Households on hard or iron-bearing water need a softener that looks after itself. We want an ion-exchange water conditioner with an automatic control valve and a brine tank. It stands in a utility room or garage and treats all the water entering the house. The owner should only set a clock and add salt every few weeks.

It must renew its medium at night without attention, and disinfect it each time without the owner handling chemicals. The house must still have water meanwhile, though this may be untreated. No single stuck part may flood the floor. Everything wetted must suit drinking water. No mains voltage may enter the unit.

It connects to the installer's existing bypass: two spigots 60 mm apart, each needing a 28.6 mm sealing bore 18 mm deep, with clips that hook behind 46 mm rims. Waste leaves through 3/4 in pipe, 26.7 mm outside.

| Item | Target or limit |
|---|---|
| Yearly volume | 20,000 |
| Works cost | 200 dollars at most |
| Floor space, with drain and overflow fittings | 1200 x 550 mm at most |
| Height | 1500 mm at most |
| Height of the salt opening | 1000 mm at most |
| Salt held | 75 kg at least |
| Softening medium | 24 L at least |
| Mass with medium, without salt or water | 50 kg at most |
| Mains water | 2 to 6 bar, 5 to 30 °C |
| Continuous flow | 30 L/min, losing 1 bar at most |
| Supply | 24 V DC and 40 W at most |

## Design

**Fitting the bed under 1.5 m**

The medium sets the tank, and the height limit sets its diameter. An 8 in tank, about 193 mm inside, needs an 820 mm bed for 24 L. Backwash lifts the bed, so I want free height of 40% above it. With gravel, strainer and valve that comes to about 1.6 m, which is too tall. A 10 x 44 in tank takes 27 L of zeolite, drawn up to 755 mm, over gravel up to 140 mm. The upper strainer starts at 1008 mm, so 253 mm stay free, 41% of the bed's depth.

I buy this tank as a standard glass-wound vessel rated at 10 bar. It weighs 4.6 kg. The cylinder of a 2 mm steel tank alone would weigh π × 0.254 × 1.1 × 0.002 × 7850 = 14 kg, which puts the unit over 50 kg, and steel would need a lining against brine.

One cabinet holding both tanks would look tidier. But the neck stands at 1118 mm, so a lid over both would lie above the highest salt opening allowed. So the salt gets its own tank alongside, joined by a 10 mm tube. That tank is 433 mm inside and holds π/4 × 4.33² × 6.16 = 91 L below the overflow. At about 1.1 kg/L that is close to 100 kg of salt. It is blow moulded in HDPE, which needs round corners and an even wall. It stands on a ribbed, moulded base.

The media tank's domed end stands in an HDPE boot. Twelve ribs, 1.5 mm tight on the diameter, grip it without fasteners.

**One motor, five positions**

The valve must give service, backwash, brine draw, rinse and refill. A rotary disc with 200 mm² passages would be about 60 mm across. At 6 bar it is pressed down with 0.6 × 2830 = 1700 N. With a friction of 0.15 at 20 mm radius it takes 5 N m to turn.

A piston sliding through a stack of seals is pressure-balanced if both its ends open to drain, so I make it hollow. I estimate its seal drag at up to 180 N, or 2.8 N m at the crank with friction. That allows a smaller motor, which the cost target favours.

The piston is 25 mm across with two 18 mm waists. Five EPDM seals divide the 37 mm bore into drain, tank top, inlet, outlet, riser and drain. Each seal has two 2.5 mm beads, and ridges on the spacers grip the waist between them, so that the flow cannot wash an open seal out of its seat. Every land starts with a 20° cone that lifts a loaded seal on. The piston is turned from brass and coated with nickel-PTFE.

In backwash the front waist bridges inlet and outlet, and in draw and rinse the rear one does, so the house keeps raw water.

A 12 mm crank gives the 24 mm stroke, and its dead centres are the backwash and draw positions. Notches in the drum's rim work a microswitch at each stop. At the crank's worst angle, the 3.5 N m gear motor would give 3500 / 12.7 = 275 N without friction. Allowing for journal and pins the effective arm is nearer 15.8 mm, which leaves 220 N.

Brine needs its own small valve. A solenoid would add an actuator and its driver, so two lobes on a cam keyed to the same drum push a spring-closed stem instead. This is the plainest saving towards 200 dollars.

During draw, water reaches the bed only through an injector with a 1.2 mm nozzle and a 2 mm throat, and the jet sucks in brine. The brine passes two coated titanium rods, which make chlorine from it. Disinfection therefore needs no chemical but salt.

**Holding 6 bar in plastic**

The valve body is 30% glass-filled polypropylene, injection moulded with side cores, so every passage is straight and open to one side. Round the seals the barrel's wall is about 3.1 mm at its thinnest, and the hoop stress there is 0.6 × 18.5 / 3.1 = 3.6 MPa away from the openings. The bore is moulded with draft, then machined true. A separate flange is welded underneath, because its 102 mm rim below the 83 mm skirt would lock the body in its mould.

The valve has to come off for service. At 6 bar the joint under it is pushed apart with π/4 × 86² × 0.6 = 3.5 kN. A split clamp with 15° faces turns that into 3500 × tan 15° / π = 300 N in each of two M5 screws, without friction. The 3 mm seal is squeezed to 2.3 mm against a hard stop.

If the drain is blocked, the piston's end plug is pushed out with π/4 × 37² × 0.6 = 645 N. An ABS back plate should not carry that alone, so a 2.5 mm steel plate lies over it. The drive bracket is stamped from 2 mm galvanised steel.

**Keeping brine off the floor**

If the control sticks in refill, water keeps coming. A float in the brine well rises 6.6 mm and shuts a small poppet. The float's top is then at 660 mm, 33 mm below the lower edge of the overflow's bore. If the float sticks too, the overflow leads the water to a hose. At the end of the draw a sinking ball closes the pickup, so no air enters the valve.

**Making and assembling it**

At 20,000 a year the plastic pieces earn moulds. Pipes, riser and well are sawn from extruded tube. I buy the tank, strainers, motor, switch, sockets, push-in elbows, O-rings and screws.

The tank is pressed into the boot. Then the riser goes in, followed by gravel, zeolite and the screwed valve base. The valve is built separately: seals and spacers by turns, piston, end plug, brine valve and injector. Back plate, thrust plate and bracket follow, then drum, motor and link, and finally the cover with its board. The holes for the motor's screws have 1 mm of play, so the motor finds the drum's line before they are tightened. The valve is clamped on, the drain and chlorine cell are clipped in, and the brine tank is connected last.

**Check against the brief**

- Floor space: met, 1063 x 479 mm of 1200 x 550 mm, with drain elbow and overflow.
- Height: met, 1317 of 1500 mm.
- Salt opening: met, 886 of 1000 mm.
- Salt: met, close to 100 kg for 75 kg.
- Medium: met, 27 L for 24 L.
- Mass: met, 42 of 50 kg.
- Supply: met, with a 12 V, 3 A plug-in supply, 36 W, under 24 V and 40 W, so no mains voltage enters the unit.
- Bypass and waste pipe: 60 mm spacing, 46 mm rims and 26.7 mm pipe are met. The 18 mm deep sockets taper from 28.8 to 28.4 mm, so they must be moulded narrower and then machined to 28.6 mm, or the buyer asked whether the taper will do.
- Volume: the processes suit 20,000 a year.
- Water during regeneration: met, untreated.
- Night renewal and salt interval: not shown. The board is drawn bare; its clock circuit and program have to be designed, and the salt used each time worked out.
- 2 to 6 bar and 5 to 30 °C: still open. At its weld the skirt carries about 0.6 × 38.3 / 2.9 = 7.9 MPa, twice the barrel's stress. The weld's strength, creep at 30 °C and the injector's suction at 2 bar need sums first, then the whole unit is to be proof-tested.
- Flow: to be tested. An open seal leaves π/4 × (24² − 18²) = 198 mm² round the waist, so 30 L/min runs at 2.5 m/s. I expect about 0.5 bar of loss.
- Flooding: float and overflow back each other up. Closing force and overflow rate are to be tested.
- Disinfection and drinking-water suitability: to be tested.
- Cost: not costed. The bought vessel, the single motor and the commodity plastics serve it, but quotes must be summed against 200 dollars.

Some weak spots remain to be settled. The drive has only 220 N, or about 200 N while it opens the brine valve, against an estimated 180 N, and rubber friction is uncertain, so the first valves must be cycled at full pressure, and a stronger motor fitted if the drag nears 200 N. A jam near a dead centre multiplies the crank's force, so the board must limit the motor's current. The boot's grip will relax as the HDPE creeps, and the first mouldings need a pull test. The valve base has sharp corners where its ribs end, and the toolmaker should round them.

design.py (build123d, millimetres) builds the pieces and their assembly, and ends with product, the parts list, where each made piece names the folder of its shop programs. Its other words: bodies: what moves as one, the first standing still; joins: how the copies of a body hold; joints: a tree, each at 0 in the pose drawn; holds_by: the pair that keeps a setting, or hand, or load; loose: taken away before the rest moves; stops: copies that meet at the end of a range; loops: pins that close a linkage; followers: pushed along until they touch; springs: their two ends; cables: drawn only; order: each copy with the way it comes from, and how far; show: about six seconds of the product at work; along: threaded on before the wire is fixed; in_place: wound, tied or threaded where it sits; yearly: how many are made in a year; spec: the ratings, loads, sizes and flows of such a product. Part 1 of 3:

FILE: design.py
"""Household water conditioner: media tank, piston control valve with chlorine generator, brine tank with safety float."""
import math

from build123d import *


# ---- Media tank: a standard 10 x 44 in pressure vessel, its liner and neck wound with glass
TANK_D, TANK_BOTTOM, TANK_TOP = 254, 4, 1110
TANK_WALL, BOTTOM_R = 5, 110  # liner with winding; the lower dome
DOME_R, DOME_RISE, DOME_EDGE = 95, 23, 30
NECK_TOP, NECK_D, NECK_SLEEVE, NECK_L = 1118, 92, 88, 32
NECK_THREAD, NECK_PITCH = 72, 3.175  # 2-1/2 in-8 NPSM, whose major diameter is 71.78 to 72.16
NECK_RECESS, NECK_RECESS_H, NECK_PLAIN, NECK_CORD = 80, 5.6, 11, 5  # O-ring seat
BOOT_D, BOOT_H, BOOT_WALL, BOOT_RIBS = 275, 155, 3, 12
BOOT_GRIP = 1.5  # the crush ribs' interference on the tank's diameter; the boot's wall bows between them and keeps them pressed
PIPE_D, PIPE_WALL = 26.7, 2.9  # 3/4 in Schedule 40 pipe: riser and drain
RISER_WALL, RISER_TOP, RISER_LEAD = 2, NECK_TOP, (1, 2.5)  # level with the neck; its socket takes 17 more or less
BASKET_D, BASKET_H, BASKET_SOCKET = 33, 130, 20
TOP_BASKET_D, TOP_BASKET_H, TOP_BASKET_COLLAR = 62.6, 80, 9
TOP_BASKET_BAND, TOP_BASKET_SHOULDER = 19, (66, 3)  # plain wall under the valve base; diameter and height of the shoulder
FINGER_W, FINGER_ROOT, BARB_PLAY = 12, 16, 0.2  # the two spring fingers slit from its collar, rooted in the plain wall
SLOT, SLOT_PITCH, BASKET_SLOTS, TOP_BASKET_SLOTS = 0.25, 2, 44, 26  # finer than the zeolite's grains
GRAVEL_TOP, BED_TOP = 140, 755
TANK_FLOOR = TANK_BOTTOM + TANK_WALL

# ---- Control valve: heights from the piston's axis, y toward the cover
VALVE_Z = 1186
WALL = 3.5
BORE, BORE_REAR, BARREL = 37, 27, 44.4
LEAD_IN, BORE_LEAD, SLEEVE_LEAD = 20, 3.5, 2.4  # angle and depths of the cones that lead the seals in
SEALS = (40, 16, 0, -16, -32)  # between drain, tank top, inlet, outlet, riser and drain
SEAL_T, SEAL_BEAD, SEAL_WEB, SEAL_SQUEEZE = 3, 2.5, 1.4, 0.25  # a seal's room between two spacers, and its section; 70 Shore A
SPACER_LONG, SPACER_SHORT = SEALS[0] - SEALS[1] - SEAL_T, SEALS[1] - SEALS[2] - SEAL_T
SPACER_D, SPACER_BORE, SPACER_RING, SPACER_GAP, SPACER_STRUT = 36.7, 25.7, 1.5, 21, (3.4, 2)
SPACER_RIDGE, SPACER_RIDGE_H = (2, 1.8), 0.85  # widths at root and top, and height; it pinches a seal's waist and holds it against the flow
BORE_STEP, BORE_END, FRONT = SEALS[-1] - SEAL_T / 2 - SPACER_RING - SPACER_RIDGE_H, -48.5, 78
PLUG_Y = SEALS[0] + SEAL_T / 2 + SPACER_LONG + SPACER_RIDGE_H
PORT_X, PORT_Y, PORT_RIM = 30, -80, 46  # a yoke's clips hook behind the rims
PORT_SOCKET, PORT_DEPTH, CHANNEL = 28.6, 18, 25  # takes a yoke's spigot with a size 119 O-ring
CHANNEL_ENDS = {-PORT_X: 13.5, PORT_X: 1.5}  # inlet, outlet
WINDOWS = ((0, 27, 28, 14, -8), (0, -24, 20, 11, -8), (-24.25, 8, 19.5, 11, 7.5), (24.25, -8, 19.5, 11, 7.5))  # x, y, length, width, top
SKIRT_D, SKIRT_WALL, RIB_X, BRACE_Y, WELD_Z = 83, 3.2, 12.25, -12, -26  # rooms under the body
FLANGE_D, FLANGE_Z, FLANGE_RIM, FLANGE_ANGLE = 102, -44, 3.1, 15
GASKET_T, GASKET_GAP, GASKET_D, GASKET_ROOM, RIDGE, RIDGE_H = 3, 2.3, 84, 1, 1.2, 1.8
KEY_R, KEY_D, KEY_ANGLES = 46.5, 4, (90, 240)  # keys; uneven, so that the valve seats one way only
BASE_SEAT, BASE_BORE, BASE_PLAIN, DECK_T = NECK_TOP - VALVE_Z, 62, 9.5, 3.6
BASE_END, BASE_FLATS, BASE_WAIST = BASE_SEAT - 30, 90, 70  # threaded barrel; octagon for a spanner
BASE_RIB, GUSSETS, SPOKES = 2.6, range(-40, 41, 10), (30, 150, 210, 270, 330)  # ribs outside, by y, and inside, by angle
RIM_CORE = (90, 96, 1.5)  # a groove that cores the rim out: diameters and depth
BASKET_GROOVE = (BASE_BORE + 2.2, 5, 2.15)  # the top basket snaps into it: diameter, start and width
RISER_RECESS, RISER_RECESS_H, RETAINER_H = 31.8, 8.2, 4
CLAMP_D, CLAMP_LIP, CLAMP_T, CLAMP_GAP, CLAMP_SCREW_X, LUG_T = 114.5, 87, 5, 3, 62.5, 8.5
FACE_X, FACE_H = (-64, 66), 60  # the flange that carries the back plate
SCREEN_Y, INJECTOR_Y, INJECTOR_BORE, INJECTOR_X, INJECTOR_STEP = 10, 24, 10, (26, 62), 5  # the bores step down by 1, so that no O-ring passes a cross hole
INJECTOR_SCREW_Z, INJECTOR_COVER_T, CROSSWAY = 11, 4.5, 8
INJECTOR_GASKET_D, INJECTOR_CORD, INJECTOR_GROOVE = 14, 2, 1.6
BLOCK_Y, INJECTOR_L = (SCREEN_Y + INJECTOR_Y) / 2, INJECTOR_X[1] - INJECTOR_X[0]
STEM_X, SLEEVE_BORE, SLEEVE_Y, SLEEVE_STEP, SLEEVE_KEY = 36, 13, 42, 8, 2.4  # brine valve
HEAD_SCREWS = ((0, 24.5), (0, -24.5), (STEM_X, 12.5), (STEM_X, -12.5))  # x, z
DRAIN_X, DRAIN_Y, BRINE_PORT_X, BRINE_PORT_Y = 70, 52, 80, 57
SPIGOT_BORE, SPIGOT_L, SPIGOT_RING, COLLAR_BORE, COLLAR_L = 20, 22, 17.6, 22, 11  # the O-ring passes clear of the clip's holes
PORT_BOSS, CLIP_AT, CLIP_SPAN, CLIP_D = 28, 7, 21, 3
WASHER_D, WASHER_SEAT, WASHER_T, DRAIN_ORIFICE, REFILL_ORIFICE = 13, 12.4, 3, 4, 2  # flow washers
WASHER_BACK = (5.5, 2.5)  # bore and thickness of the wall behind the drain's washer
DRAIN_HEX, DRAIN_L, DRAIN_SOCKET = 32, 25, 18
DOWN_X, DOWN_L, BEND_D, BEND_ARM, BEND_SOCKET = 266, 160, 35, 38, 20
CELL_D, CELL_L, CELL_TOP, TURRET_AT, TURRET = 25, 52, 34, 17, (28, 19)
ELECTRODE_D, ELECTRODE_L, ELECTRODE_FOOT, ELECTRODES = 3, 30, -5, (TURRET_AT - 3.5, TURRET_AT + 3.5)

# ---- Piston and drive
PISTON_D, WAIST_D, PISTON_BORE, PISTON_WEB = 25, 18, 13, 9
PISTON_ENDS, WAISTS = (-39.5, 45), ((-22, -6), (4, 21.2))
PISTON_LEAD = (1, 2.75)  # depth and length of the 20 degree cones that lift a seal onto a land against the line's pressure
VENT_D, VENT_R, VENT_DEPTH = 5, 7, 17
ROD_D, ROD_PIN, ROD_L = 6, 53, 57
PIN_D, PIN_L, PIN_HOLE, FORK_W = 3, 14.5, 3.1, 12
ROD_THREAD, ROD_PITCH, ROD_THREAD_L, ROD_RUN_OUT = 5, 0.8, 8, 1
CRANK, LINK, CRANK_PIN, CRANK_PIN_END = 12, 34, 8, 2.7
BACKWASH, REFILL, RINSE, DRAW = -8, 4, 10, 16  # the piston's travel from service
PIN_Y = PISTON_ENDS[1] + ROD_PIN
DRUM_Y = PIN_Y + BACKWASH + LINK + CRANK


def crank_angle(travel):
    """The crank's angle from its rear dead centre at this travel of the piston."""
    reach = DRUM_Y - PIN_Y - travel
    return math.degrees(math.acos((reach**2 + CRANK**2 - LINK**2) / (2 * reach * CRANK)))


HOME = crank_angle(0)
# The drum's turn at each notch. No two runs are alike, so the board checks its count by their times; service ends the shortest.
STOPS = {"service": 0, "backwash": HOME, "draw": HOME + 180, "rinse": HOME + 360 - crank_angle(RINSE), "refill": HOME + 360 - crank_angle(REFILL)}
DISC_R, NOTCH, DISC_X = 32, 2.8, (11, 14.5)
JOURNAL_D, DRUM_START, DRUM_BORE, DRUM_FLAT = 20, 3.5, 13.6, 8.2  # journal, crank pin and seals are greased
BUSH_D, BUSH_L, BUSH_FLANGE, BUSH_PEG_D, BUSH_PEG_R = 24, 5, 1.3, 3, 18
NOTCH_TURNS = (-4.7, -3, 1, 10)  # a sharp drop, the floor, a gentle rise
HUB_D, HUB_KNURL, HUB_X, SET_SCREW_D, SET_SCREW_X, SHAFT_D, SHAFT_FLAT = 16, 12, (23, 37, 51.5), 5, 45.5, 8, 3
CAM_X = (28, 34, 38)  # the brine cam's hub, and the two faces of its plate
HUB_GROOVE = (12, CAM_X[2] + 0.15, 1.35)  # diameter, start and width: for an E-clip DIN 6799
CAM_R, LOBE_R, STEM_GAP = 17, 19.8, 0.8
LOBES = ((STOPS["draw"], 28, 8, 8, 14), (STOPS["refill"], 26, 2, 2, 11))  # stop; degrees of rise, dwell before and after, fall
STEM_D, STEM_HEAD, STEM_HEAD_T, STEM_TIP, STEM_CLIP = 4, 8.8, 2, DRUM_Y - CAM_R - STEM_GAP, 108
STEM_COLLAR, STEM_COLLAR_END = 5.2, 2.6  # it pulls the seat's O-ring off its seat against the line's pressure
STEM_BLEND = 1  # radius at the top of the cone that leads the stem's O-ring out of the clip's groove
SPRING_D, SPRING_WIRE, SPRING_COILS, SPRING_FREE = 8, 0.8, 9, 30
PLATE_T, COVER_T, THRUST_T, SHEET, BEND_R = 3.5, 2.5, 2.5, 2, 2
COVER_Y, BRACKET_Y, THRUST_X, BEARING_X, MOTOR_X = FRONT + PLATE_T, FRONT + PLATE_T + THRUST_T, -30, 16, 54
BRACKET_W, TONGUE_W, RELIEF, LEG_END, BEARING_R = 62, 34, 3, -6, 27
SHAFT_H = DRUM_Y - BRACKET_Y
SPRING_L = STEM_CLIP - 0.8 - BRACKET_Y - SHEET
MOTOR_HOLES = [(z, y) for z in (-13, 35) for y in (-15, 15)]  # from the shaft
MOTOR_PLAY = 1  # in its holes the motor finds the line of the drum; its screws are tightened last
GEARBOX_H, MOTOR_END, TAG_Y = 33, 92, 10.4
SWITCH_Y, SWITCH_Z = DRUM_Y + 6.3, DISC_R + 14.4  # the disc holds the roller midway between its operating point and its stop
SWITCH_T, SWITCH_PITCH, SWITCH_HINGE = 6.4, 9.5, (-8.6, 7.6, 3.2)

# ---- Power head, seen from its front: u to the right is -x, v is up
HEAD_V, HEAD_U, HEAD_CORNER = 40, (-154, 158), 22
HEAD_EDGE = ((-152, 54), (35, 91), (154, 80))  # three points of the top edge, above HEAD_V
COVER_H, COVER_DRAFT, COVER_R = 94, 4, 18
COVER_SCREWS, COVER_BOSS_H = ((95, -14), (20, 100), (-105, 35)), 14
JACK_AT, PLUG_AT, PLUG_SIZE = (-138, 41), (-109, 70), (22, 13)
HARNESS_AT, HARNESS_BOSS_H = (10, 83), 11  # screw of the wires' clip
HARNESS_D, HARNESS_H, HARNESS_REACH = 5, 3.7, 10.5  # nylon P-clip
PANEL_AT, PANEL_DEPTH = (78, 44), 0.8  # control panel
BOARD_SIZE, BOARD_T, BOARD_GAP = (100, 76), 1.6, 11
BOARD_SCREWS = ((-45, 33), (45, 33), (-38, -20), (38, -20))
WINDOW_V, WINDOW_SIZE = 14, (76, 24)
KEYS, KEY_V, KEY_SIZE, PEG_U, SWITCH_H = (-20, 0, 20), -18, (16, 9), 31, 5
BUZZER_AT = (41, -5)
BOARD_PLUGS = {"supply": (-42, -3), "motor": (-30, -32), "switch": (-16, -32), "cell": (-2, -32)}
PLUG_PITCH = {"supply": 2.5, "motor": 2.5, "switch": 2, "cell": 2}  # JST XH and PH, of two or three poles, so that no two leads can be swapped
BOARD_H = COVER_H - COVER_T - BOARD_GAP - BOARD_T

BRINE_X, BRINE_Y = 551, 80
BRINE_D, BRINE_WALL, BRINE_TOP, BRINE_RIM, BRINE_CORNER = 441, 4, 886, 447, 12
STAND_D, STAND_H, STAND_WALL, SUMP_D, SUMP_H = 431, 80, 3, 200, 10
LID_D, LID_H, LID_WALL, LID_CROWN, LID_FLAT, LID_SEAT = 457, 45, 2.5, 4, 30, 39  # the flat in the middle takes the sprue
RIM_BURR = 0.06  # what the trimming leaves on the rim
WELL_D, WELL_WALL, WELL_Z, WELL_ANGLE, WELL_BOLT_Z = 85, 2, (92, 770), 15, 730
WELL_SLOT, WELL_SLOTS, WELL_SLOT_Y = (3, 30), (20, 60, 100), (-8, 0, 8)  # width and length; heights; places across
WELL_R = BRINE_D / 2 - BRINE_WALL - WELL_D / 2
OVERFLOW_Z, OVERFLOW_D, OVERFLOW_GASKET_T, OVERFLOW_GAP = 700, 21, 3, 2.3
TUBE_D, TUBE_BORE, TUBE_Z = 10, 7, 750
TUBE_THROUGH = ((168, 52, 1070), (240, 32, 970), (268, 10, 830))
ELBOW_THREAD, ELBOW_PITCH, ELBOW_THREAD_L, ELBOW_H, ELBOW_STOP, TAP_DRILL = 16.66, 1.337, 8, 17, 6, 15  # G3/8 push-in elbow, sold with the O-ring under its hexagon
SAFETY_X, INLET_X, INLET_FLOOR, INLET_TOP = 22, 5.5, 8.5, 25.5
SAFETY_Z = TUBE_Z - ELBOW_H - INLET_TOP
SAFETY_MOUTH, SAFETY_BACK, CHAMBER_D, SAFETY_PLUG_L = -8, 15.5, 11.5, 6
SEAT_X, SEAT_D, POPPET_BORE, POPPET_LIFT = 4.2, 7, 4, 1.2  # the refill's pressure holds the poppet shut, the draw's vacuum pulls it open
PIVOT_X, PIVOT_Z, PIVOT_D, LEVER_W, EARS_W, FLOAT_X = -11.5, 4.3, 2, 5.2, 10, -35  # lever
SOCKET_Z, MOUNT_Z = (-30, -12), -20  # tube's socket and screw boss
FLOAT_D, FLOAT_H, FLOAT_TOP, FLOAT_WALL = 48, 59, -54, 2.8  # its lift shuts the poppet with 3.3 N, its weight opens it with 2.2 N
FLOAT_ROD_D, FLOAT_ROD_Z, GROMMET_D, GROMMET_H, CHEEK = 5, (-121, 17), 10, 4, 5
GUIDE_TOP = PIVOT_Z - CHEEK / 2 - GROMMET_H
CHECK_Z, CHECK_X, CAGE_D, CAGE_BORE, CAGE_H, CHECK_BALL, CHECK_SEAT = 135, -16, 20, 16, 72, 13, 8
CHECK_DECK, CHECK_FOOT, CHECK_SOCKET = 3, 12, 18
SLIT, SLIT_PITCH = 1.2, 4  # in the air check's cage
PICKUP_L = SAFETY_Z + SOCKET_Z[1] - CHECK_Z - CHECK_DECK

# ---- Frames whose z points along +x, -x, +y, -y and down; in the first four, y is up
PX, NX, PY, NY = (Plane(origin=(0, 0, 0), x_dir=x, z_dir=z) for x, z in (((0, 1, 0), (1, 0, 0)), ((0, -1, 0), (-1, 0, 0)), ((-1, 0, 0), (0, 1, 0)), ((1, 0, 0), (0, -1, 0))))
DOWN = Plane(origin=(0, 0, 0), x_dir=(1, 0, 0), z_dir=(0, 0, -1))
CUT = Mode.SUBTRACT
UP = (Align.CENTER, Align.CENTER, Align.MIN)


def on(plane=Plane.XY, x=0, y=0, z=0):
    return Pos(x, y, z) * Location(plane)


def slope(length, degrees):
    return length * math.tan(math.radians(degrees))


def ring(section, at=Location(), mode=Mode.ADD):
    """Revolves a closed section, given as (diameter, height), about the z of at."""
    plane = Plane(at * Location(Plane.XZ))
    with BuildSketch(plane) as sketch:
        Polygon(*((d / 2, z) for d, z in dict.fromkeys(section)), align=None)
    return revolve(sketch.sketch, Axis(plane.origin, plane.y_dir), mode=mode)


def turn(rows, at=Location(), mode=Mode.ADD):
    """A solid of revolution through rows of (diameter, height)."""
    return ring([(0, rows[0][1]), *rows, (0, rows[-1][1])], at, mode)


def post(d, start, end, at=Location(), draft=0, mode=Mode.ADD):
    """A round boss or hole that narrows from start to end by its draft."""
    return turn([(d, start), (d - 2 * slope(abs(end - start), draft), end)], at, mode)


def groove(d, start, width):
    """An O-ring's groove, down to the diameter d."""
    ring([(d, start), (2 * d, start), (2 * d, start + width), (d, start + width)], mode=CUT)


def slits(width, height, reach, *frames):
    """Windows right through along the z of each frame, drafted both ways from the middle."""
    for frame in frames:
        with BuildSketch(Plane(frame)) as window:
            Rectangle(width, height)
        extrude(window.sketch, amount=reach, both=True, taper=-0.7, mode=CUT)


def socket(d, floor, mouth):
    """The rows of a tapered socket for a cemented pipe."""
    return [(d + 0.05, floor), (d + 0.05 + 2 * slope(abs(mouth - floor), 0.55), mouth)]


def make_tube(d, bore, length):
    with BuildPart() as tube:
        Cylinder(d / 2, length, align=UP)
        Hole(bore / 2)
    return tube.part


# ---- Media tank
def vessel(corners, radii, wall=0):
    """A blown shape through corners of (radius, height); with a wall, it is hollow and open at the top."""
    with BuildPart() as shape:
        with BuildSketch(Plane.XZ) as section:
            Polygon((0, corners[0][1]), *corners, (0, corners[-1][1]), align=None)
            for corner, radius in zip(corners, radii):
                fillet(section.vertices().sort_by_distance((*corner, 0))[0], radius)
        revolve(axis=Axis.Z)
        if wall:
            offset(amount=-wall, openings=shape.faces().sort_by(Axis.Z)[-1])
    return shape.part


def make_media_tank(wall=TANK_WALL):
    r, neck, edge = TANK_D / 2, NECK_SLEEVE / 2 + TANK_WALL, TANK_TOP - DOME_EDGE
    return vessel([(r, TANK_BOTTOM), (r, edge), (neck, edge + DOME_RISE), (neck, TANK_TOP)], [BOTTOM_R, DOME_R, 6], wall)


def make_tank_neck():
    head = TANK_TOP - NECK_TOP
    with BuildPart() as neck:
        turn([(NECK_SLEEVE, -NECK_L), (NECK_SLEEVE, head), (NECK_D, head), (NECK_D, -1.5), (NECK_D - 3, 0)])
        turn([(NECK_RECESS + 2.2, 0), (NECK_RECESS, -1.5), (NECK_RECESS, -NECK_RECESS_H), (NECK_THREAD + 0.8, -NECK_RECESS_H), (NECK_THREAD + 0.8, -NECK_PLAIN),
              (NECK_THREAD, -NECK_PLAIN), (NECK_THREAD, -NECK_L)], mode=CUT)
    return neck.part


def make_boot():
    """As moulded: the tips of its ribs stand into the tank by half of BOOT_GRIP."""
    with BuildPart() as cradle:
        add(vessel([(TANK_D / 2, TANK_BOTTOM), (TANK_D / 2, BOOT_H)], [BOTTOM_R]))
        post(TANK_D - BOOT_GRIP, 0, BOOT_H, mode=Mode.INTERSECT)
    with BuildPart() as ribs:  # they cradle the dome and grip the wall
        with BuildSketch(Plane.XY.offset(BOOT_WALL)):
            with PolarLocations(BOOT_D / 2 - 20, BOOT_RIBS):
                Rectangle(40, 3.8)
        extrude(amount=BOOT_H - 12, taper=0.5)
        add(cradle.part, mode=CUT)
        turn([(TANK_D - 2, BOOT_H - 19), (TANK_D + 10, BOOT_H - 9)], mode=CUT)
        post(BOOT_D - BOOT_WALL, BOOT_H, 0, draft=1, mode=Mode.INTERSECT)
    with BuildPart() as boot:
        post(BOOT_D, BOOT_H, 0, draft=1)
        fillet(boot.edges().sort_by(Axis.Z)[0], 6)
        offset(amount=-BOOT_WALL, openings=boot.faces().sort_by(Axis.Z)[-1])
        add(ribs.part)
        post(TANK_D / 6, BOOT_WALL, TANK_BOTTOM)  # seat
    return boot.part


RISER_L = RISER_TOP - TANK_FLOOR - BASKET_H + BASKET_SOCKET


def make_riser():
    with BuildPart() as riser:
        turn([(PIPE_D, 0), (PIPE_D, RISER_L - RISER_LEAD[1]), (PIPE_D - 2 * RISER_LEAD[0], RISER_L)])
        Hole(PIPE_D / 2 - RISER_WALL)
    return riser.part


def slots(d, first, count):
    """Rows of fine slots round a basket, between two ribs."""
    with BuildSketch(PY) as rows:
        with Locations(*[(side * (d / 4 + 2), first + k * SLOT_PITCH) for side in (-1, 1) for k in range(count)]):
            Rectangle(d / 2, SLOT)
    extrude(rows.sketch, amount=d, both=True, mode=CUT)


def make_distributor():
    neck = BASKET_H - BASKET_SOCKET
    with BuildPart() as basket:
        turn([(BASKET_D - 9, 0), (BASKET_D - 3, 3), (BASKET_D - 3, neck - 5), (BASKET_D, neck - 2), (BASKET_D, BASKET_H)])
        turn([(PIPE_D - 3, 4), (PIPE_D - 3, neck), *socket(PIPE_D, neck, BASKET_H)], mode=CUT)
        slots(BASKET_D, 10, BASKET_SLOTS)
    return basket.part


def make_top_basket():
    """It hangs from the valve base by two fingers, which let go when squeezed at the shoulder; the funnel in its floor finds the riser."""
    d, h, band, (shoulder_d, shoulder_h), (groove_d, start, width) = TOP_BASKET_D, TOP_BASKET_H, TOP_BASKET_BAND, TOP_BASKET_SHOULDER, BASKET_GROOVE
    barb_d, catch = groove_d - BARB_PLAY, start + BARB_PLAY
    with BuildPart() as barbs:
        turn([(barb_d, catch), (barb_d, catch + 0.3), (d, start + width)])
        Box(FINGER_W, 2 * d, 2 * h, mode=Mode.INTERSECT)
    with BuildPart() as basket:
        turn([(d - 14, -h), (d, -band), (d, start + width), (d - 0.6, TOP_BASKET_COLLAR)])
        post(shoulder_d, -shoulder_h, 0)
        add(barbs.part)
        turn([(PIPE_D + 9, -h), (PIPE_D + 0.4, 3.5 - h), (PIPE_D + 0.4, 5 - h), (d - 17, 5 - h), (d - 4, -band), (d - 4, TOP_BASKET_COLLAR)], mode=CUT)
        slots(d, 7 - h, TOP_BASKET_SLOTS)
        with Locations(*[(side * (FINGER_W + SLOT) / 2, 0, -FINGER_ROOT) for side in (-1, 1)]):  # slits as fine as the slots
            Box(SLOT, 2 * d, h, align=UP, mode=CUT)
    return basket.part

def make_fill(bottom, top, bore):
    """A granular fill; its pores are drawn as twelve channels"""
    r, corner = TANK_D / 2 - TANK_WALL - 1, BOTTOM_R - TANK_WALL
    with BuildPart() as fill:
        add(vessel([(r, TANK_FLOOR), (r, top)], [corner]))
        split(bisect_by=Plane.XY.offset(bottom))
        post(bore, 0, top, mode=CUT)
        with PolarLocations(bore / 2 + 4, 12):
            Cylinder(3.5 + bore / 30, top, align=UP, mode=CUT)
    return fill.part


# ---- Valve base and clamp
def flange_cone(d):
    """How far the clamp's V stands off the flange's rim at this diameter."""
    return slope((FLANGE_D - d) / 2, FLANGE_ANGLE)


FLANGE_TOP, FLANGE_BOTTOM = FLANGE_Z + FLANGE_RIM, FLANGE_Z - FLANGE_RIM - 1.6
CLAMP_Z = (FLANGE_TOP + FLANGE_BOTTOM) / 2


def make_valve_base(barrel=NECK_THREAD, draft=0):
    deck, under = FLANGE_Z - GASKET_GAP, FLANGE_BOTTOM - flange_cone(CLAMP_LIP - 1)
    roof, (inner, outer, sunk) = deck - DECK_T, RIM_CORE
    with BuildPart() as gussets:  # they carry the clamp's pull down to the barrel
        with BuildSketch(Plane.YZ):
            with Locations(*[(y, (under + BASE_SEAT) / 2 + 2) for y in GUSSETS]):
                Rectangle(BASE_RIB + 0.4, under - BASE_SEAT)
        extrude(amount=CLAMP_LIP / 2, both=True, taper=0.6)
        with Locations((0, 0, BASE_SEAT + 2)):
            Box(BASE_RIB, 2 * GUSSETS[-1], under - BASE_SEAT, align=UP)
        post(CLAMP_LIP - 1, BASE_SEAT, FLANGE_Z, mode=Mode.INTERSECT)
    with BuildPart() as base:
        with BuildSketch(Plane.XY.offset(BASE_SEAT)):
            RegularPolygon(BASE_FLATS / 2, 8, major_radius=False)
        extrude(amount=7)
        turn([(FLANGE_D, BASE_SEAT), (FLANGE_D, BASE_SEAT + 3.5), (BASE_WAIST + 2, BASE_SEAT + 4), (BASE_WAIST, BASE_SEAT + 5)], mode=Mode.INTERSECT)
        turn([(FLANGE_D, FLANGE_Z), (FLANGE_D, FLANGE_BOTTOM), (CLAMP_LIP - 1, under), (BASE_WAIST + 2, under - 0.15), (BASE_WAIST, under - 1), (BASE_WAIST, BASE_SEAT + 5)])
        add(gussets.part)
        post(barrel, BASE_SEAT, BASE_END, draft=draft)
        if not draft:
            chamfer(base.edges().sort_by(Axis.Z)[0], 2)
            d, start, width = BASKET_GROOVE
            ring([(BASE_BORE, start), (d, start), (d, start + width), (BASE_BORE, start + width)], Pos(Z=BASE_END), CUT)
        post(GASKET_D + 2 * GASKET_ROOM, FLANGE_Z, deck, mode=CUT)  # the rim left round it stops the gasket's squeeze
        ring([(inner, 0), (inner, -sunk), (outer, -sunk), (outer, 0)], Pos(Z=FLANGE_Z), CUT)
        with BuildSketch(Plane.XY.offset(deck)):  # ridges keep the gasket's bars in place
            add(rooms(GASKET_ROOM))
            add(rooms(GASKET_ROOM + RIDGE), mode=CUT)
        extrude(amount=RIDGE_H)
        ring([(36.4, BASE_END), (BASE_BORE + 1, BASE_END), (BASE_BORE, roof), (37.4, roof)], mode=CUT)
        with BuildSketch(Plane.XY.offset(roof)):  # spokes tie the riser's socket to the barrel
            with Locations(*[Rot(Z=a) * Pos(BASE_BORE / 2 - 6, 0) for a in SPOKES]):
                Rectangle(16, BASE_RIB)
        extrude(amount=BASE_END + TOP_BASKET_COLLAR + 5 - roof, taper=0.55)
        turn([(RISER_RECESS, BASE_END), (RISER_RECESS, BASE_END + RISER_RECESS_H), (PIPE_D + 1, BASE_END + RISER_RECESS_H), (PIPE_D + 0.2, roof),
              (17.5, roof), (17.5, FLANGE_Z)], mode=CUT)
        with BuildSketch(Plane.XY.offset(FLANGE_Z)):  # the way to the top of the bed
            Circle(BASE_BORE / 2 - 0.3)
            split(bisect_by=Plane.XZ.offset(-20.2), keep=Keep.BOTTOM)
        extrude(amount=roof - FLANGE_Z, mode=CUT)
        for angle in KEY_ANGLES:
            post(KEY_D, FLANGE_Z - sunk, FLANGE_Z + 2.5, Rot(Z=angle) * Pos(KEY_R, 0))
    return base.part


def make_retainer():
    with BuildPart() as retainer:
        post(RISER_RECESS + 0.08, 0, RETAINER_H)
        turn([(PIPE_D + 3, 0), (PIPE_D + 0.7, RETAINER_H / 2), (PIPE_D + 0.7, RETAINER_H)], mode=CUT)  # a funnel for the riser
    return retainer.part


def rooms(inset=0, braced=False):
    """The four rooms under the valve body: tank top, inlet, riser, outlet."""
    with BuildSketch() as plan:
        Circle(SKIRT_D / 2 - SKIRT_WALL - inset)
        with Locations((0, SEALS[1])):
            Rectangle(SKIRT_D, WALL + 2 * inset, mode=CUT)
        with Locations((-RIB_X, SEALS[1]), (RIB_X, SEALS[1])):
            Rectangle(WALL - 0.4 + 2 * inset, SKIRT_D, align=(Align.CENTER, Align.MAX), mode=CUT)
        if braced:  # ties from the ribs to the skirt
            with Locations(*[(side * (RIB_X + SKIRT_D / 4), BRACE_Y) for side in (-1, 1)]):
                Rectangle(SKIRT_D / 2, 2, mode=CUT)
        fillet(plan.vertices(), 1.5)
    return plan.sketch


def make_base_seal():
    with BuildPart() as seal:
        with BuildSketch():
            Circle(GASKET_D / 2)
            add(rooms(), mode=CUT)
        extrude(amount=GASKET_T)
    return seal.part


def make_body_flange():
    with BuildPart() as flange:
        turn([(FLANGE_D, FLANGE_Z), (FLANGE_D, FLANGE_TOP), (SKIRT_D, FLANGE_TOP + flange_cone(SKIRT_D)), (SKIRT_D - 0.6, WELD_Z)])
        with BuildSketch(Plane.XY.offset(WELD_Z)):
            add(rooms(braced=True))
        extrude(amount=FLANGE_Z - WELD_Z, taper=0.6, mode=CUT)
        with Locations(*[Rot(Z=angle) * Pos(KEY_R, 0) for angle in KEY_ANGLES]):
            Hole(KEY_D / 2 + 0.15)
    return flange.part


def make_clamp_half():
    lip, root, rim = (FLANGE_TOP - CLAMP_Z + flange_cone(d) for d in (CLAMP_LIP, FLANGE_D + 2, CLAMP_D))
    with BuildPart() as clamp:
        turn([(CLAMP_LIP, -lip - CLAMP_T), (CLAMP_D, -rim - CLAMP_T), (CLAMP_D + 0.4, 0), (CLAMP_D, rim + CLAMP_T), (CLAMP_LIP, lip + CLAMP_T)])
        split(bisect_by=Plane.XZ.offset(CLAMP_GAP / 2))
        with BuildSketch(Plane.XZ.offset(CLAMP_GAP / 2)):
            SlotCenterToCenter(2 * CLAMP_SCREW_X, 12)
        extrude(amount=LUG_T, taper=2)
        turn([(CLAMP_LIP, -20), (CLAMP_LIP, -lip), (FLANGE_D + 2, -root), (FLANGE_D + 2, root), (CLAMP_LIP, lip), (CLAMP_LIP, 20)], mode=CUT)
        for side in (-1, 1):
            post(5.5, 0, CLAMP_GAP + LUG_T, on(NY, side * CLAMP_SCREW_X), mode=CUT)
            post(2.6, CLAMP_GAP / 2, LUG_T - 1, on(NY, side * (CLAMP_SCREW_X - 6)), 1, CUT)  # cores the lug out
    return clamp.part


# ---- Valve body
BARREL_ROWS = [(0, BORE_END - 4.5), (32.6, BORE_END - 3), (33, BORE_STEP - 3.6), (BARREL - 1.2, BORE_STEP - 3), (BARREL, 20), (BARREL, FRONT)]
SIDE_PORTS = {"-X": (on(NX, y=DRAIN_Y), DRAIN_X, 10, 10), "+X": (on(PX, y=BRINE_PORT_Y), BRINE_PORT_X, 7, STEM_X)}  # axis, mouth, passage, its start


def seat(d, floor, mouth):
    """The rows of a drafted bore that is true to size half way down."""
    draft = slope(mouth - floor, 0.55)
    return [(d - draft, floor), (d + draft, mouth)]


def passages(side, bore_draft=0):
    """All that is open to one side of the valve body."""
    with BuildPart() as room:
        if side == "+Y":
            post(BORE - 0.4 * bool(bore_draft), FRONT, BORE_STEP, on(PY), bore_draft)
            post(BORE_REAR, BORE_STEP, BORE_END, on(PY), 1)
            for d, depth, x in ((BORE, BORE_LEAD, 0), (SLEEVE_BORE, SLEEVE_LEAD, STEM_X)):
                post(d + 2 * slope(depth, LEAD_IN), FRONT, FRONT - 2 * depth, on(PY, x), LEAD_IN)
            turn([(5.8, INJECTOR_Y), (6, 32), (11, 32), (11.2, SLEEVE_Y), *seat(SLEEVE_BORE - 1, SLEEVE_Y, SLEEVE_Y + SLEEVE_STEP),
                  *seat(SLEEVE_BORE, SLEEVE_Y + SLEEVE_STEP + 1.5, FRONT)], on(PY, STEM_X))
            with Locations((STEM_X, FRONT - SLEEVE_KEY / 2, SLEEVE_BORE / 2)):
                Box(SLEEVE_KEY + 0.1, SLEEVE_KEY, 3.4)
            for x, z in HEAD_SCREWS:
                post(2.8, FRONT - 13, FRONT, on(PY, x, 0, z))
        if side == "-Y":
            for x, end in CHANNEL_ENDS.items():
                post(PORT_SOCKET + 0.2, PORT_Y, PORT_Y + PORT_DEPTH, on(PY, x), 0.6)
                post(CHANNEL, PORT_Y + PORT_DEPTH, end, on(PY, x), 0.55)
            turn(BARREL_ROWS, on(PY), CUT)
        if side in SIDE_PORTS:
            axis, mouth, way, start = SIDE_PORTS[side]
            turn([(way - 0.8, start), (way, mouth - SPIGOT_L), *seat(SPIGOT_BORE + 0.1, mouth - SPIGOT_L, mouth - COLLAR_L - 2),
                  *seat(COLLAR_BORE + 0.1, mouth - COLLAR_L, mouth)], axis)
        if side == "+X":
            for y in (SCREEN_Y, INJECTOR_Y):
                turn([*seat(7.5, -12, 0), *seat(INJECTOR_BORE - 1, 0, INJECTOR_STEP), *seat(INJECTOR_BORE, INJECTOR_STEP + 1.5, INJECTOR_L - 14),
                      *seat(INJECTOR_BORE + 1, INJECTOR_L - 12.5, INJECTOR_L)], on(PX, INJECTOR_X[0], y))
            with Locations((INJECTOR_X[1] - 6, BLOCK_Y)):
                Box(12, INJECTOR_Y - SCREEN_Y, CROSSWAY)  # from the screen to the injector
            for z in (-INJECTOR_SCREW_Z, INJECTOR_SCREW_Z):
                post(2.3, INJECTOR_X[1] - 12, INJECTOR_X[1], on(PX, y=BLOCK_Y, z=z))
    return room.part


def make_valve_body(bore_draft=0):
    with BuildPart() as body:
        post(SKIRT_D + 0.2, 0, WELD_Z, draft=0.9)
        with BuildSketch(Plane.XY.offset(WELD_Z)):
            add(rooms())
        extrude(amount=-WELD_Z - WALL, taper=0.6, mode=CUT)
        turn(BARREL_ROWS, on(PY))
        for x, end in CHANNEL_ENDS.items():  # inlet and outlet
            turn([(PORT_RIM, PORT_Y), (PORT_RIM, PORT_Y + 3), (36, PORT_Y + 4), (36, PORT_Y + 20), (32, PORT_Y + 22), (32, end + 2.8), (0, end + 3.2)], on(PY, x))
        for y in (SCREEN_Y, INJECTOR_Y):
            turn([(13.4, 15), (13.4, 24), (15, 26), (16.6, INJECTOR_X[1] - 4), (18, INJECTOR_X[1] - 3), (18, INJECTOR_X[1])], on(PX, y=y))
        with BuildSketch(Plane(on(PX, INJECTOR_X[1], BLOCK_Y))):
            SlotCenterToCenter(2 * INJECTOR_SCREW_Z, 7.6, rotation=90)
        extrude(amount=-12)
        turn([(13, INJECTOR_Y), (16, 29), (19, SLEEVE_Y), (20, SLEEVE_Y + SLEEVE_STEP), (20, FRONT)], on(PY, STEM_X))  # brine valve
        for axis, mouth, way, start in SIDE_PORTS.values():
            turn([(1.85 * way, start), (1.85 * way, mouth - SPIGOT_L - 4), (PORT_BOSS - 1, mouth - SPIGOT_L - 2.5), (PORT_BOSS, mouth - COLLAR_L), (PORT_BOSS, mouth)], axis)
        with BuildSketch(Plane.YZ.offset(FACE_X[0])):
            Polygon((FRONT - 3.8, 0), (FRONT - 3.2, -FACE_H / 2), (FRONT, -FACE_H / 2), (FRONT, FACE_H / 2), (FRONT - 3.2, FACE_H / 2), align=None)
        extrude(amount=FACE_X[1] - FACE_X[0])
        fillet([e for e in body.edges().filter_by(Axis.Y) if abs(e.center().Z) > FACE_H / 2 - 0.1], 8)
        with BuildSketch(Plane(on(PY, y=FRONT))):  # screw bosses
            for x, z in HEAD_SCREWS[::2]:
                with Locations((-x, 0)):
                    SlotCenterToCenter(2 * z, 7.6, rotation=90)
        extrude(amount=-13)
        for side in ("+Y", "-Y", "+X", "-X"):
            add(passages(side, bore_draft), mode=CUT)
        for x, y, length, width, top in WINDOWS:
            with BuildSketch(Plane((x, y, WELD_Z))):
                RectangleRounded(length, width, 1.5)
            extrude(amount=top - WELD_Z, taper=0.6, mode=CUT)
        for axis, mouth, _, _ in SIDE_PORTS.values():
            for side in (-1, 1):
                post(CLIP_D + 0.2, -15, 15, axis * on(PY, side * CLIP_SPAN / 2, 0, mouth - CLIP_AT), mode=CUT)
    return body.part


def make_stack_seal():
    span = (BORE - PISTON_D) / 2 + 2 * SEAL_SQUEEZE - SEAL_BEAD
    with BuildPart() as seal:
        with BuildSketch(Plane.XZ):  # two beads; the spacers' ridges lie in the waist between them
            with Locations(((BORE + PISTON_D) / 4, 0)):
                Rectangle(span, SEAL_WEB)
                with GridLocations(span, 0, 2, 1):
                    Circle(SEAL_BEAD / 2)
        revolve(axis=Axis.Z)
    return seal.part


def make_spacer(length):
    """The end spacer is a single ring, without windows."""
    d, (root, top) = (BORE + PISTON_D) / 2, SPACER_RIDGE
    with BuildPart() as spacer:
        post(SPACER_D, 0, length, draft=0.55)
        if length > SPACER_RING:
            with Locations((0, 0, length / 2)):
                Box(SPACER_D + 1, SPACER_GAP, length - 2 * SPACER_RING, mode=CUT)
                Box(SPACER_GAP, SPACER_D + 1, length - 2 * SPACER_RING, mode=CUT)
            with PolarLocations(SPACER_BORE / 2 + 1.2, 4):  # struts carry the rings across the windows
                Box(*SPACER_STRUT, length, align=UP)
        for face in (on(DOWN), on(z=length)):
            ring([(d - root, 0), (d + root, 0), (d + top, SPACER_RIDGE_H), (d - top, SPACER_RIDGE_H)], face)
        turn(seat(SPACER_BORE, 0, length), mode=CUT)
    return spacer.part


PLUG_L, PLUG_RING = FRONT - PLUG_Y, 8


def make_end_plug():
    with BuildPart() as plug:
        turn([(BORE - 1.2, 0), (BORE - 0.2, 0.8), (BORE - 0.2, PLUG_L)])
        ring([(13, 0), (29, 0), (28.4, PLUG_L - 3), (13.6, PLUG_L - 3)], mode=CUT)
        groove(33, PLUG_RING - 1.65, 3.3)
        turn([(ROD_D + 0.2, 0), (ROD_D + 0.2, PLUG_L - 2.6), (ROD_D + 3.4, PLUG_L - 2.6), (ROD_D + 3.4, PLUG_L)], mode=CUT)
    return plug.part


def make_piston():
    (rear, front), (depth, lead) = PISTON_ENDS, PISTON_LEAD
    edges = [rear, *WAISTS[0], *WAISTS[1], front]
    with BuildPart() as piston:
        post(WAIST_D, rear, front)
        for start, end in zip(edges[::2], edges[1::2]):  # lands
            turn([(PISTON_D - 2 * depth, start), (PISTON_D, start + lead), (PISTON_D, end - lead), (PISTON_D - 2 * depth, end)])
        post(PISTON_BORE, rear, front - PISTON_WEB, mode=CUT)  # joins the two drain rooms
        post(ROD_THREAD, rear, front, mode=CUT)
        for vent in PolarLocations(VENT_R, 4).local_locations:
            turn([(VENT_D, front), (VENT_D, front - VENT_DEPTH), (0, front - VENT_DEPTH - 0.3 * VENT_D)], vent, CUT)
    return piston.part


def rod_rows(thread=ROD_THREAD):
    blank = ROD_THREAD - 0.65 * ROD_PITCH  # the thread is rolled up from it
    return [(thread, -ROD_THREAD_L), (thread, -ROD_RUN_OUT), (blank, -ROD_RUN_OUT), (blank, 0), (ROD_D, 0), (ROD_D, ROD_L - 1), (ROD_D - 1, ROD_L)]


def make_piston_rod():
    with BuildPart() as rod:
        turn(rod_rows())
        with Locations(on(PX, z=ROD_PIN)):
            Hole(PIN_HOLE / 2)
    return rod.part


# ---- Brine valve and injector
SLEEVE_L, SLEEVE_RINGS, SLEEVE_PORT = FRONT - SLEEVE_Y, (5, 25), BRINE_PORT_Y - SLEEVE_Y
SLEEVE_CORES = ([(8.2, 0), (8.2, 0.4), (5.6, 1.7), (5.5, SLEEVE_PORT + 3)], [(STEM_D + 0.2, SLEEVE_PORT + 3), (STEM_D + 0.2, SLEEVE_L - 2), (6.4, SLEEVE_L - 2), (6.4, SLEEVE_L)])


def make_brine_sleeve():
    with BuildPart() as sleeve:
        turn([(SLEEVE_BORE - 1.2, 0), (SLEEVE_BORE - 1.2, SLEEVE_PORT - 5), (9, SLEEVE_PORT - 4), (9, SLEEVE_PORT + 4), (SLEEVE_BORE - 0.2, SLEEVE_PORT + 5), (SLEEVE_BORE - 0.2, SLEEVE_L)])
        for z, d in zip(SLEEVE_RINGS, (SLEEVE_BORE - 3.5, SLEEVE_BORE - 2.5)):
            groove(d, z - 1.05, 2.1)
        with Locations((0, SLEEVE_BORE / 2, SLEEVE_L - 1)):
            Box(SLEEVE_KEY, 2.6, 2)  # key
        for rows in SLEEVE_CORES:
            turn(rows, mode=CUT)
        with Locations(on(PY, z=SLEEVE_PORT)):
            Hole(2)
    return sleeve.part


STEM_L = STEM_TIP - SLEEVE_Y
STEM_GROOVES = ((3.2, 0, 2), (3.2, STEM_CLIP - SLEEVE_Y, 0.65))  # diameter, start and width: for the seat's O-ring, and for an E-clip DIN 6799
STEM_ROWS = [(STEM_HEAD - 0.6, -STEM_HEAD_T), (STEM_HEAD, 0.3 - STEM_HEAD_T), (STEM_HEAD, 0), (STEM_COLLAR, 0), (STEM_COLLAR, STEM_COLLAR_END),
             (STEM_D, STEM_COLLAR_END + 1.2), (STEM_D, STEM_L - STEM_D / 2)]
STEM_LEAD = slope((STEM_D - STEM_GROOVES[1][0]) / 2, 90 - LEAD_IN)


def make_brine_stem():
    """The clip bears on its groove's square flank; the other flank is a lead-in for the O-rings that pass over it."""
    clip_d, clip_at, _ = STEM_GROOVES[1]
    with BuildPart() as stem:
        turn(STEM_ROWS)
        with Locations((0, 0, STEM_L - STEM_D / 2)):
            Sphere(STEM_D / 2, arc_size1=0, align=UP)
        for sizes in STEM_GROOVES:
            groove(*sizes)
        ring([(clip_d, clip_at), (2 * STEM_D - clip_d, clip_at), (2 * STEM_D - clip_d, clip_at - 2 * STEM_LEAD)], mode=CUT)
        fillet(stem.edges().filter_by(GeomType.CIRCLE).sort_by_distance((STEM_D / 2, 0, clip_at - STEM_LEAD))[0], STEM_BLEND)
    return stem.part


def make_brine_spring():
    return make_tube(SPRING_D, SPRING_D - 2 * SPRING_WIRE, SPRING_L)


SUCTION, DIFFUSER = STEM_X - INJECTOR_X[0], 6.5
INJECTOR_RINGS = (SUCTION - 7, SUCTION + 7)
THROAT, NOZZLE = [(3, -DIFFUSER), (2, 0.5), (2, SUCTION)], [(1.2, SUCTION), (1.2, SUCTION + 3), (6, SUCTION + 13), (6.4, INJECTOR_L)]


def make_injector():
    with BuildPart() as injector:
        turn([(5.5, -DIFFUSER), (5.5, 0), (INJECTOR_BORE - 1.2, 0), (INJECTOR_BORE - 1.2, SUCTION), (INJECTOR_BORE - 0.2, SUCTION), (INJECTOR_BORE - 0.2, INJECTOR_L)])
        with BuildSketch(Plane(on(NX, -2.5, 0, INJECTOR_L - 1.3))):  # key
            Rectangle(CROSSWAY - 0.3, 2.2)
        extrude(amount=4.8, taper=0.7)
        for z, d in zip(INJECTOR_RINGS, (INJECTOR_BORE - 3.5, INJECTOR_BORE - 2.5)):
            groove(d, z - 1.05, 2.1)
        groove(7.5, SUCTION - 3.5, 7)
        turn(THROAT, mode=CUT)
        turn(NOZZLE, mode=CUT)
        slits(4, 3, INJECTOR_BORE / 2, on(PX, z=SUCTION))  # brine enters here
        slits(4, 8, INJECTOR_BORE / 2, on(PX, z=INJECTOR_L - 7))  # water enters here
    return injector.part


SCREEN_BORE = [(5.4, 0), (4.8, INJECTOR_L - 1.5)]


def make_injector_screen():
    with BuildPart() as screen:
        turn([(INJECTOR_BORE - 1.35, 0), (INJECTOR_BORE - 1.35, 2), (7.4, 3), (7.4, INJECTOR_L)])
        turn(SCREEN_BORE, mode=CUT)
        slits(3.4, 1, INJECTOR_BORE / 2, *[on(PX, z=8 + 3 * k) for k in range(9)])
    return screen.part

def make_injector_cover():
    span, outer = INJECTOR_Y - SCREEN_Y, INJECTOR_GASKET_D + INJECTOR_CORD
    with BuildPart() as cover:
        with BuildSketch():
            SlotCenterToCenter(span, outer + 3.2)
            SlotCenterToCenter(2 * INJECTOR_SCREW_Z, 9, rotation=90)
        extrude(amount=INJECTOR_COVER_T, taper=1)
        with BuildSketch():  # the gasket's groove; the rim round it lands on the body
            SlotCenterToCenter(span, outer)
            SlotCenterToCenter(span, outer - 2.6 * INJECTOR_CORD, mode=CUT)
        extrude(amount=INJECTOR_GROOVE, mode=CUT)
        with BuildSketch():  # clear of injector and screen
            SlotCenterToCenter(span, outer)
        extrude(amount=0.3, mode=CUT)
        with Locations((0, INJECTOR_SCREW_Z), (0, -INJECTOR_SCREW_Z)):
            Hole(1.6)
    return cover.part


def make_injector_gasket():
    with BuildSketch() as path:
        SlotCenterToCenter(INJECTOR_Y - SCREEN_Y, INJECTOR_GASKET_D)
    with BuildPart() as gasket:
        with BuildSketch(Plane(path.wire() @ 0, z_dir=path.wire() % 0)):
            Circle(INJECTOR_CORD / 2)
        sweep(path=path.wire())
    return gasket.part


# ---- Clipped fittings: z points out of the port's mouth
def spigot():
    turn([(SPIGOT_BORE - 0.3, -SPIGOT_L), (SPIGOT_BORE - 0.3, -COLLAR_L - 1.5), (COLLAR_BORE - 0.3, 0.5 - COLLAR_L), (COLLAR_BORE - 0.3, 0)])
    groove(17, -SPIGOT_RING - 1.4, 2.8)
    for side in (-1, 1):
        turn([(CLIP_D + 0.4, -10), (CLIP_D + 0.1, 0), (CLIP_D + 0.4, 10)], on(PY, side * CLIP_SPAN / 2, 0, -CLIP_AT), CUT)


def make_clip():
    top, barb, tip = 23, -8, -10.5
    with BuildPart() as clip:
        with BuildLine() as path:
            Line((-CLIP_SPAN / 2, barb), (-CLIP_SPAN / 2, top))
            RadiusArc((-CLIP_SPAN / 2, top), (CLIP_SPAN / 2, top), CLIP_SPAN / 2)
            Line((CLIP_SPAN / 2, top), (CLIP_SPAN / 2, barb))
        with BuildSketch(Plane(on(NY, -CLIP_SPAN / 2, barb))):
            Circle(CLIP_D / 2)
        sweep(path=path.line)
        for side in (-1, 1):  # split tips, whose outer halves snap out below the port
            turn([(CLIP_D - 1, tip), (CLIP_D, barb)], on(PY, side * CLIP_SPAN / 2))
            turn([(CLIP_D - 1.2, tip), (CLIP_D - 0.1, barb - 0.2), (CLIP_D - 1.1, barb + 0.5)], on(PY, side * (CLIP_SPAN / 2 + 0.55)))
            with Locations((side * CLIP_SPAN / 2, tip)):
                Box(1, 16, 2 * CLIP_D, mode=CUT)
        with Locations((0, PORT_BOSS / 2 + 2.5)):
            Box(CLIP_SPAN, 5, 2)  # the bridge seats on the port
    return clip.part


DRAIN_LEDGE = WASHER_T - SPIGOT_L
DRAIN_CORES = ([(WASHER_SEAT, -SPIGOT_L), (WASHER_SEAT, DRAIN_LEDGE)],
               [(WASHER_BACK[0], DRAIN_LEDGE), (WASHER_BACK[0], DRAIN_LEDGE + WASHER_BACK[1]), (10.5, DRAIN_LEDGE + WASHER_BACK[1] + 1), (13.5, 0),
                (23, DRAIN_L - DRAIN_SOCKET), *socket(PIPE_D, DRAIN_L - DRAIN_SOCKET, DRAIN_L)])


def make_drain_housing():
    with BuildPart() as housing:
        with BuildSketch():
            RegularPolygon(DRAIN_HEX / 2, 6, major_radius=False)
        extrude(amount=DRAIN_L)
        turn([(COLLAR_BORE - 0.3, 0), (DRAIN_HEX - 1, 3.5), (DRAIN_HEX + 4, 5.5), (DRAIN_HEX + 4, DRAIN_L - 2), (DRAIN_HEX - 1, DRAIN_L)], mode=Mode.INTERSECT)
        spigot()
        for rows in DRAIN_CORES:
            turn(rows, mode=CUT)
    return housing.part


def make_flow_washer(bore):
    with BuildPart() as washer:
        add(make_tube(WASHER_D, bore, WASHER_T))
        fillet(washer.edges().filter_by(GeomType.CIRCLE).sort_by(SortBy.RADIUS)[:2], 0.8)  # these lips close in as the pressure rises
    return washer.part


def make_pipe(length):
    return make_tube(PIPE_D, PIPE_D - 2 * PIPE_WALL, length)


def make_pipe_elbow():
    with BuildPart() as elbow:
        Sphere(BEND_D / 2 - 1)
        for axis in (on(PX), on(DOWN)):
            turn([(BEND_D - 1.8, 0), (BEND_D - 1.8, BEND_ARM - BEND_SOCKET - 3), (BEND_D, BEND_ARM - BEND_SOCKET - 2), (BEND_D, BEND_ARM)], axis)
        for axis in (on(PX), on(DOWN)):
            turn([(21, 0), (21, BEND_ARM - BEND_SOCKET), *socket(PIPE_D, BEND_ARM - BEND_SOCKET, BEND_ARM)], axis, CUT)
        Sphere(11, mode=CUT)
    return elbow.part


DRAIN_PIPE_X = DRAIN_X + DRAIN_L - DRAIN_SOCKET
DRAIN_PIPE_L, DOWN_PIPE_L = DOWN_X - BEND_ARM + BEND_SOCKET - DRAIN_PIPE_X, DOWN_L - BEND_ARM + BEND_SOCKET
CELL_BORE = [(11, -SPIGOT_L), (13, 0), (TAP_DRILL - 0.7, 5), (TAP_DRILL, CELL_L - 13), (TAP_DRILL, CELL_L)]


def turret(inset=0):
    with BuildSketch() as plan:
        SlotOverall(TURRET[0] - 2 * inset, TURRET[1] - 2 * inset, rotation=90)
    return plan.sketch


def make_generator_housing(thread=ELBOW_THREAD):
    with BuildPart() as housing:
        with BuildSketch(Plane(on(PY, 0, 0, TURRET_AT))):
            add(turret())
        extrude(amount=CELL_TOP, taper=0.6)
        with BuildSketch(Plane(on(PY, 0, CELL_TOP, TURRET_AT))):
            add(turret(2.6))
        extrude(amount=-CELL_TOP, taper=0.6, mode=CUT)
        turn([(COLLAR_BORE - 0.3, 0), (CELL_D - 2, 2), (CELL_D - 2, CELL_L - 17), (CELL_D, CELL_L - 15), (CELL_D, CELL_L)])
        spigot()
        turn(CELL_BORE, mode=CUT)
        post(thread, CELL_L - ELBOW_THREAD_L - 2.5, CELL_L, mode=CUT)
        for z in ELECTRODES:
            post(ELECTRODE_D + 0.15, CELL_D / 2, 0, on(PY, z=z), 0.55, CUT)
    return housing.part


def make_generator_cap():
    with BuildPart() as cap:
        with BuildSketch():
            add(turret(0.35))
        extrude(amount=2)
        with BuildSketch():
            add(turret(2.7))
            add(turret(4.2), mode=CUT)
        extrude(amount=-2.5)
        Hole(2.1)
    return cap.part


def make_potting():
    """It seals the electrodes, covers their welded joints and anchors the lead."""
    with BuildPart() as potting:
        with BuildSketch(Plane(on(PY, 0, CELL_TOP, TURRET_AT))):
            add(turret(2.6))
        extrude(amount=-CELL_TOP, taper=0.6)
        split(bisect_by=Plane(on(NY, y=CELL_TOP - 3)))
        post(CELL_D - 2, 0, CELL_L, mode=CUT)
        for z in ELECTRODES:
            post(ELECTRODE_D, 0, ELECTRODE_FOOT + ELECTRODE_L, on(PY, z=z), mode=CUT)
    return potting.part


def make_electrode():
    with BuildPart() as pin:
        Cylinder(ELECTRODE_D / 2, ELECTRODE_L, align=UP)
    return pin.part


# ---- Drive
def polar(r, turned):
    """A point of the drum that faces the valve body once the drum has turned so far."""
    return r * math.cos(math.radians(180 - turned)), r * math.sin(math.radians(180 - turned))


def cam_outline(r, features):
    """Arcs of radius r between features, each a list of (radius, turn)."""
    with BuildSketch() as outline:
        with BuildLine():
            for feature, following in zip(features, features[1:] + features[:1]):
                for a, b in zip(feature, feature[1:]):
                    ThreePointArc(polar(*a), polar((a[0] + b[0]) / 2, (a[1] + b[1]) / 2), polar(*b))
                start = feature[-1][1]
                ThreePointArc(polar(r, start), polar(r, start + (following[0][1] - start) % 360 / 2), polar(r, following[0][1]))
        make_face()
    return outline.sketch


def sleeve_d(x):
    """The drum's drafted sleeve, true to size in its bush."""
    return JOURNAL_D - 2 * slope(x - BEARING_X, 0.55)


def key_flat(at, start, end):
    """Cuts the flat that keys the brine cam to the sleeve."""
    with BuildSketch(Plane.YZ) as side:
        Polygon((at, start), (at - slope(end - start, 0.55), end), (JOURNAL_D, end), (JOURNAL_D, start), align=None)
    extrude(side.sketch, amount=JOURNAL_D, both=True, mode=CUT)


def make_cam_drum():
    radii = (DISC_R, DISC_R - NOTCH, DISC_R - NOTCH, DISC_R)
    notches = [[(r, a + 90 + turned) for r, turned in zip(radii, NOTCH_TURNS)] for a in STOPS.values()]  # the switch stands above the drum
    with BuildPart() as drum:
        with BuildSketch(Plane.XY.offset(DISC_X[0])):
            add(cam_outline(DISC_R, notches))
        extrude(amount=DISC_X[1] - DISC_X[0])
        post(JOURNAL_D, DISC_X[0], DRUM_START, draft=0.6)  # it braces the crank pin
        post(sleeve_d(DISC_X[1]), DISC_X[1], HUB_X[1], draft=0.55)
        key_flat(DRUM_FLAT, CAM_X[0], HUB_X[1])
        pin = Pos(*polar(CRANK, HOME))
        turn([(CRANK_PIN, -CRANK_PIN_END), (CRANK_PIN, CRANK_PIN_END), (9.6, CRANK_PIN_END), (10, DISC_X[0])], pin)
        post(2.9, -CRANK_PIN_END, DISC_X[0] + 1, pin, 0.6, CUT)
        post(DRUM_BORE, DRUM_START, HUB_X[0] - 1, draft=0.6, mode=CUT)
        post(HUB_KNURL - 0.1, HUB_X[0] - 1, HUB_X[1], mode=CUT)
    return drum.part
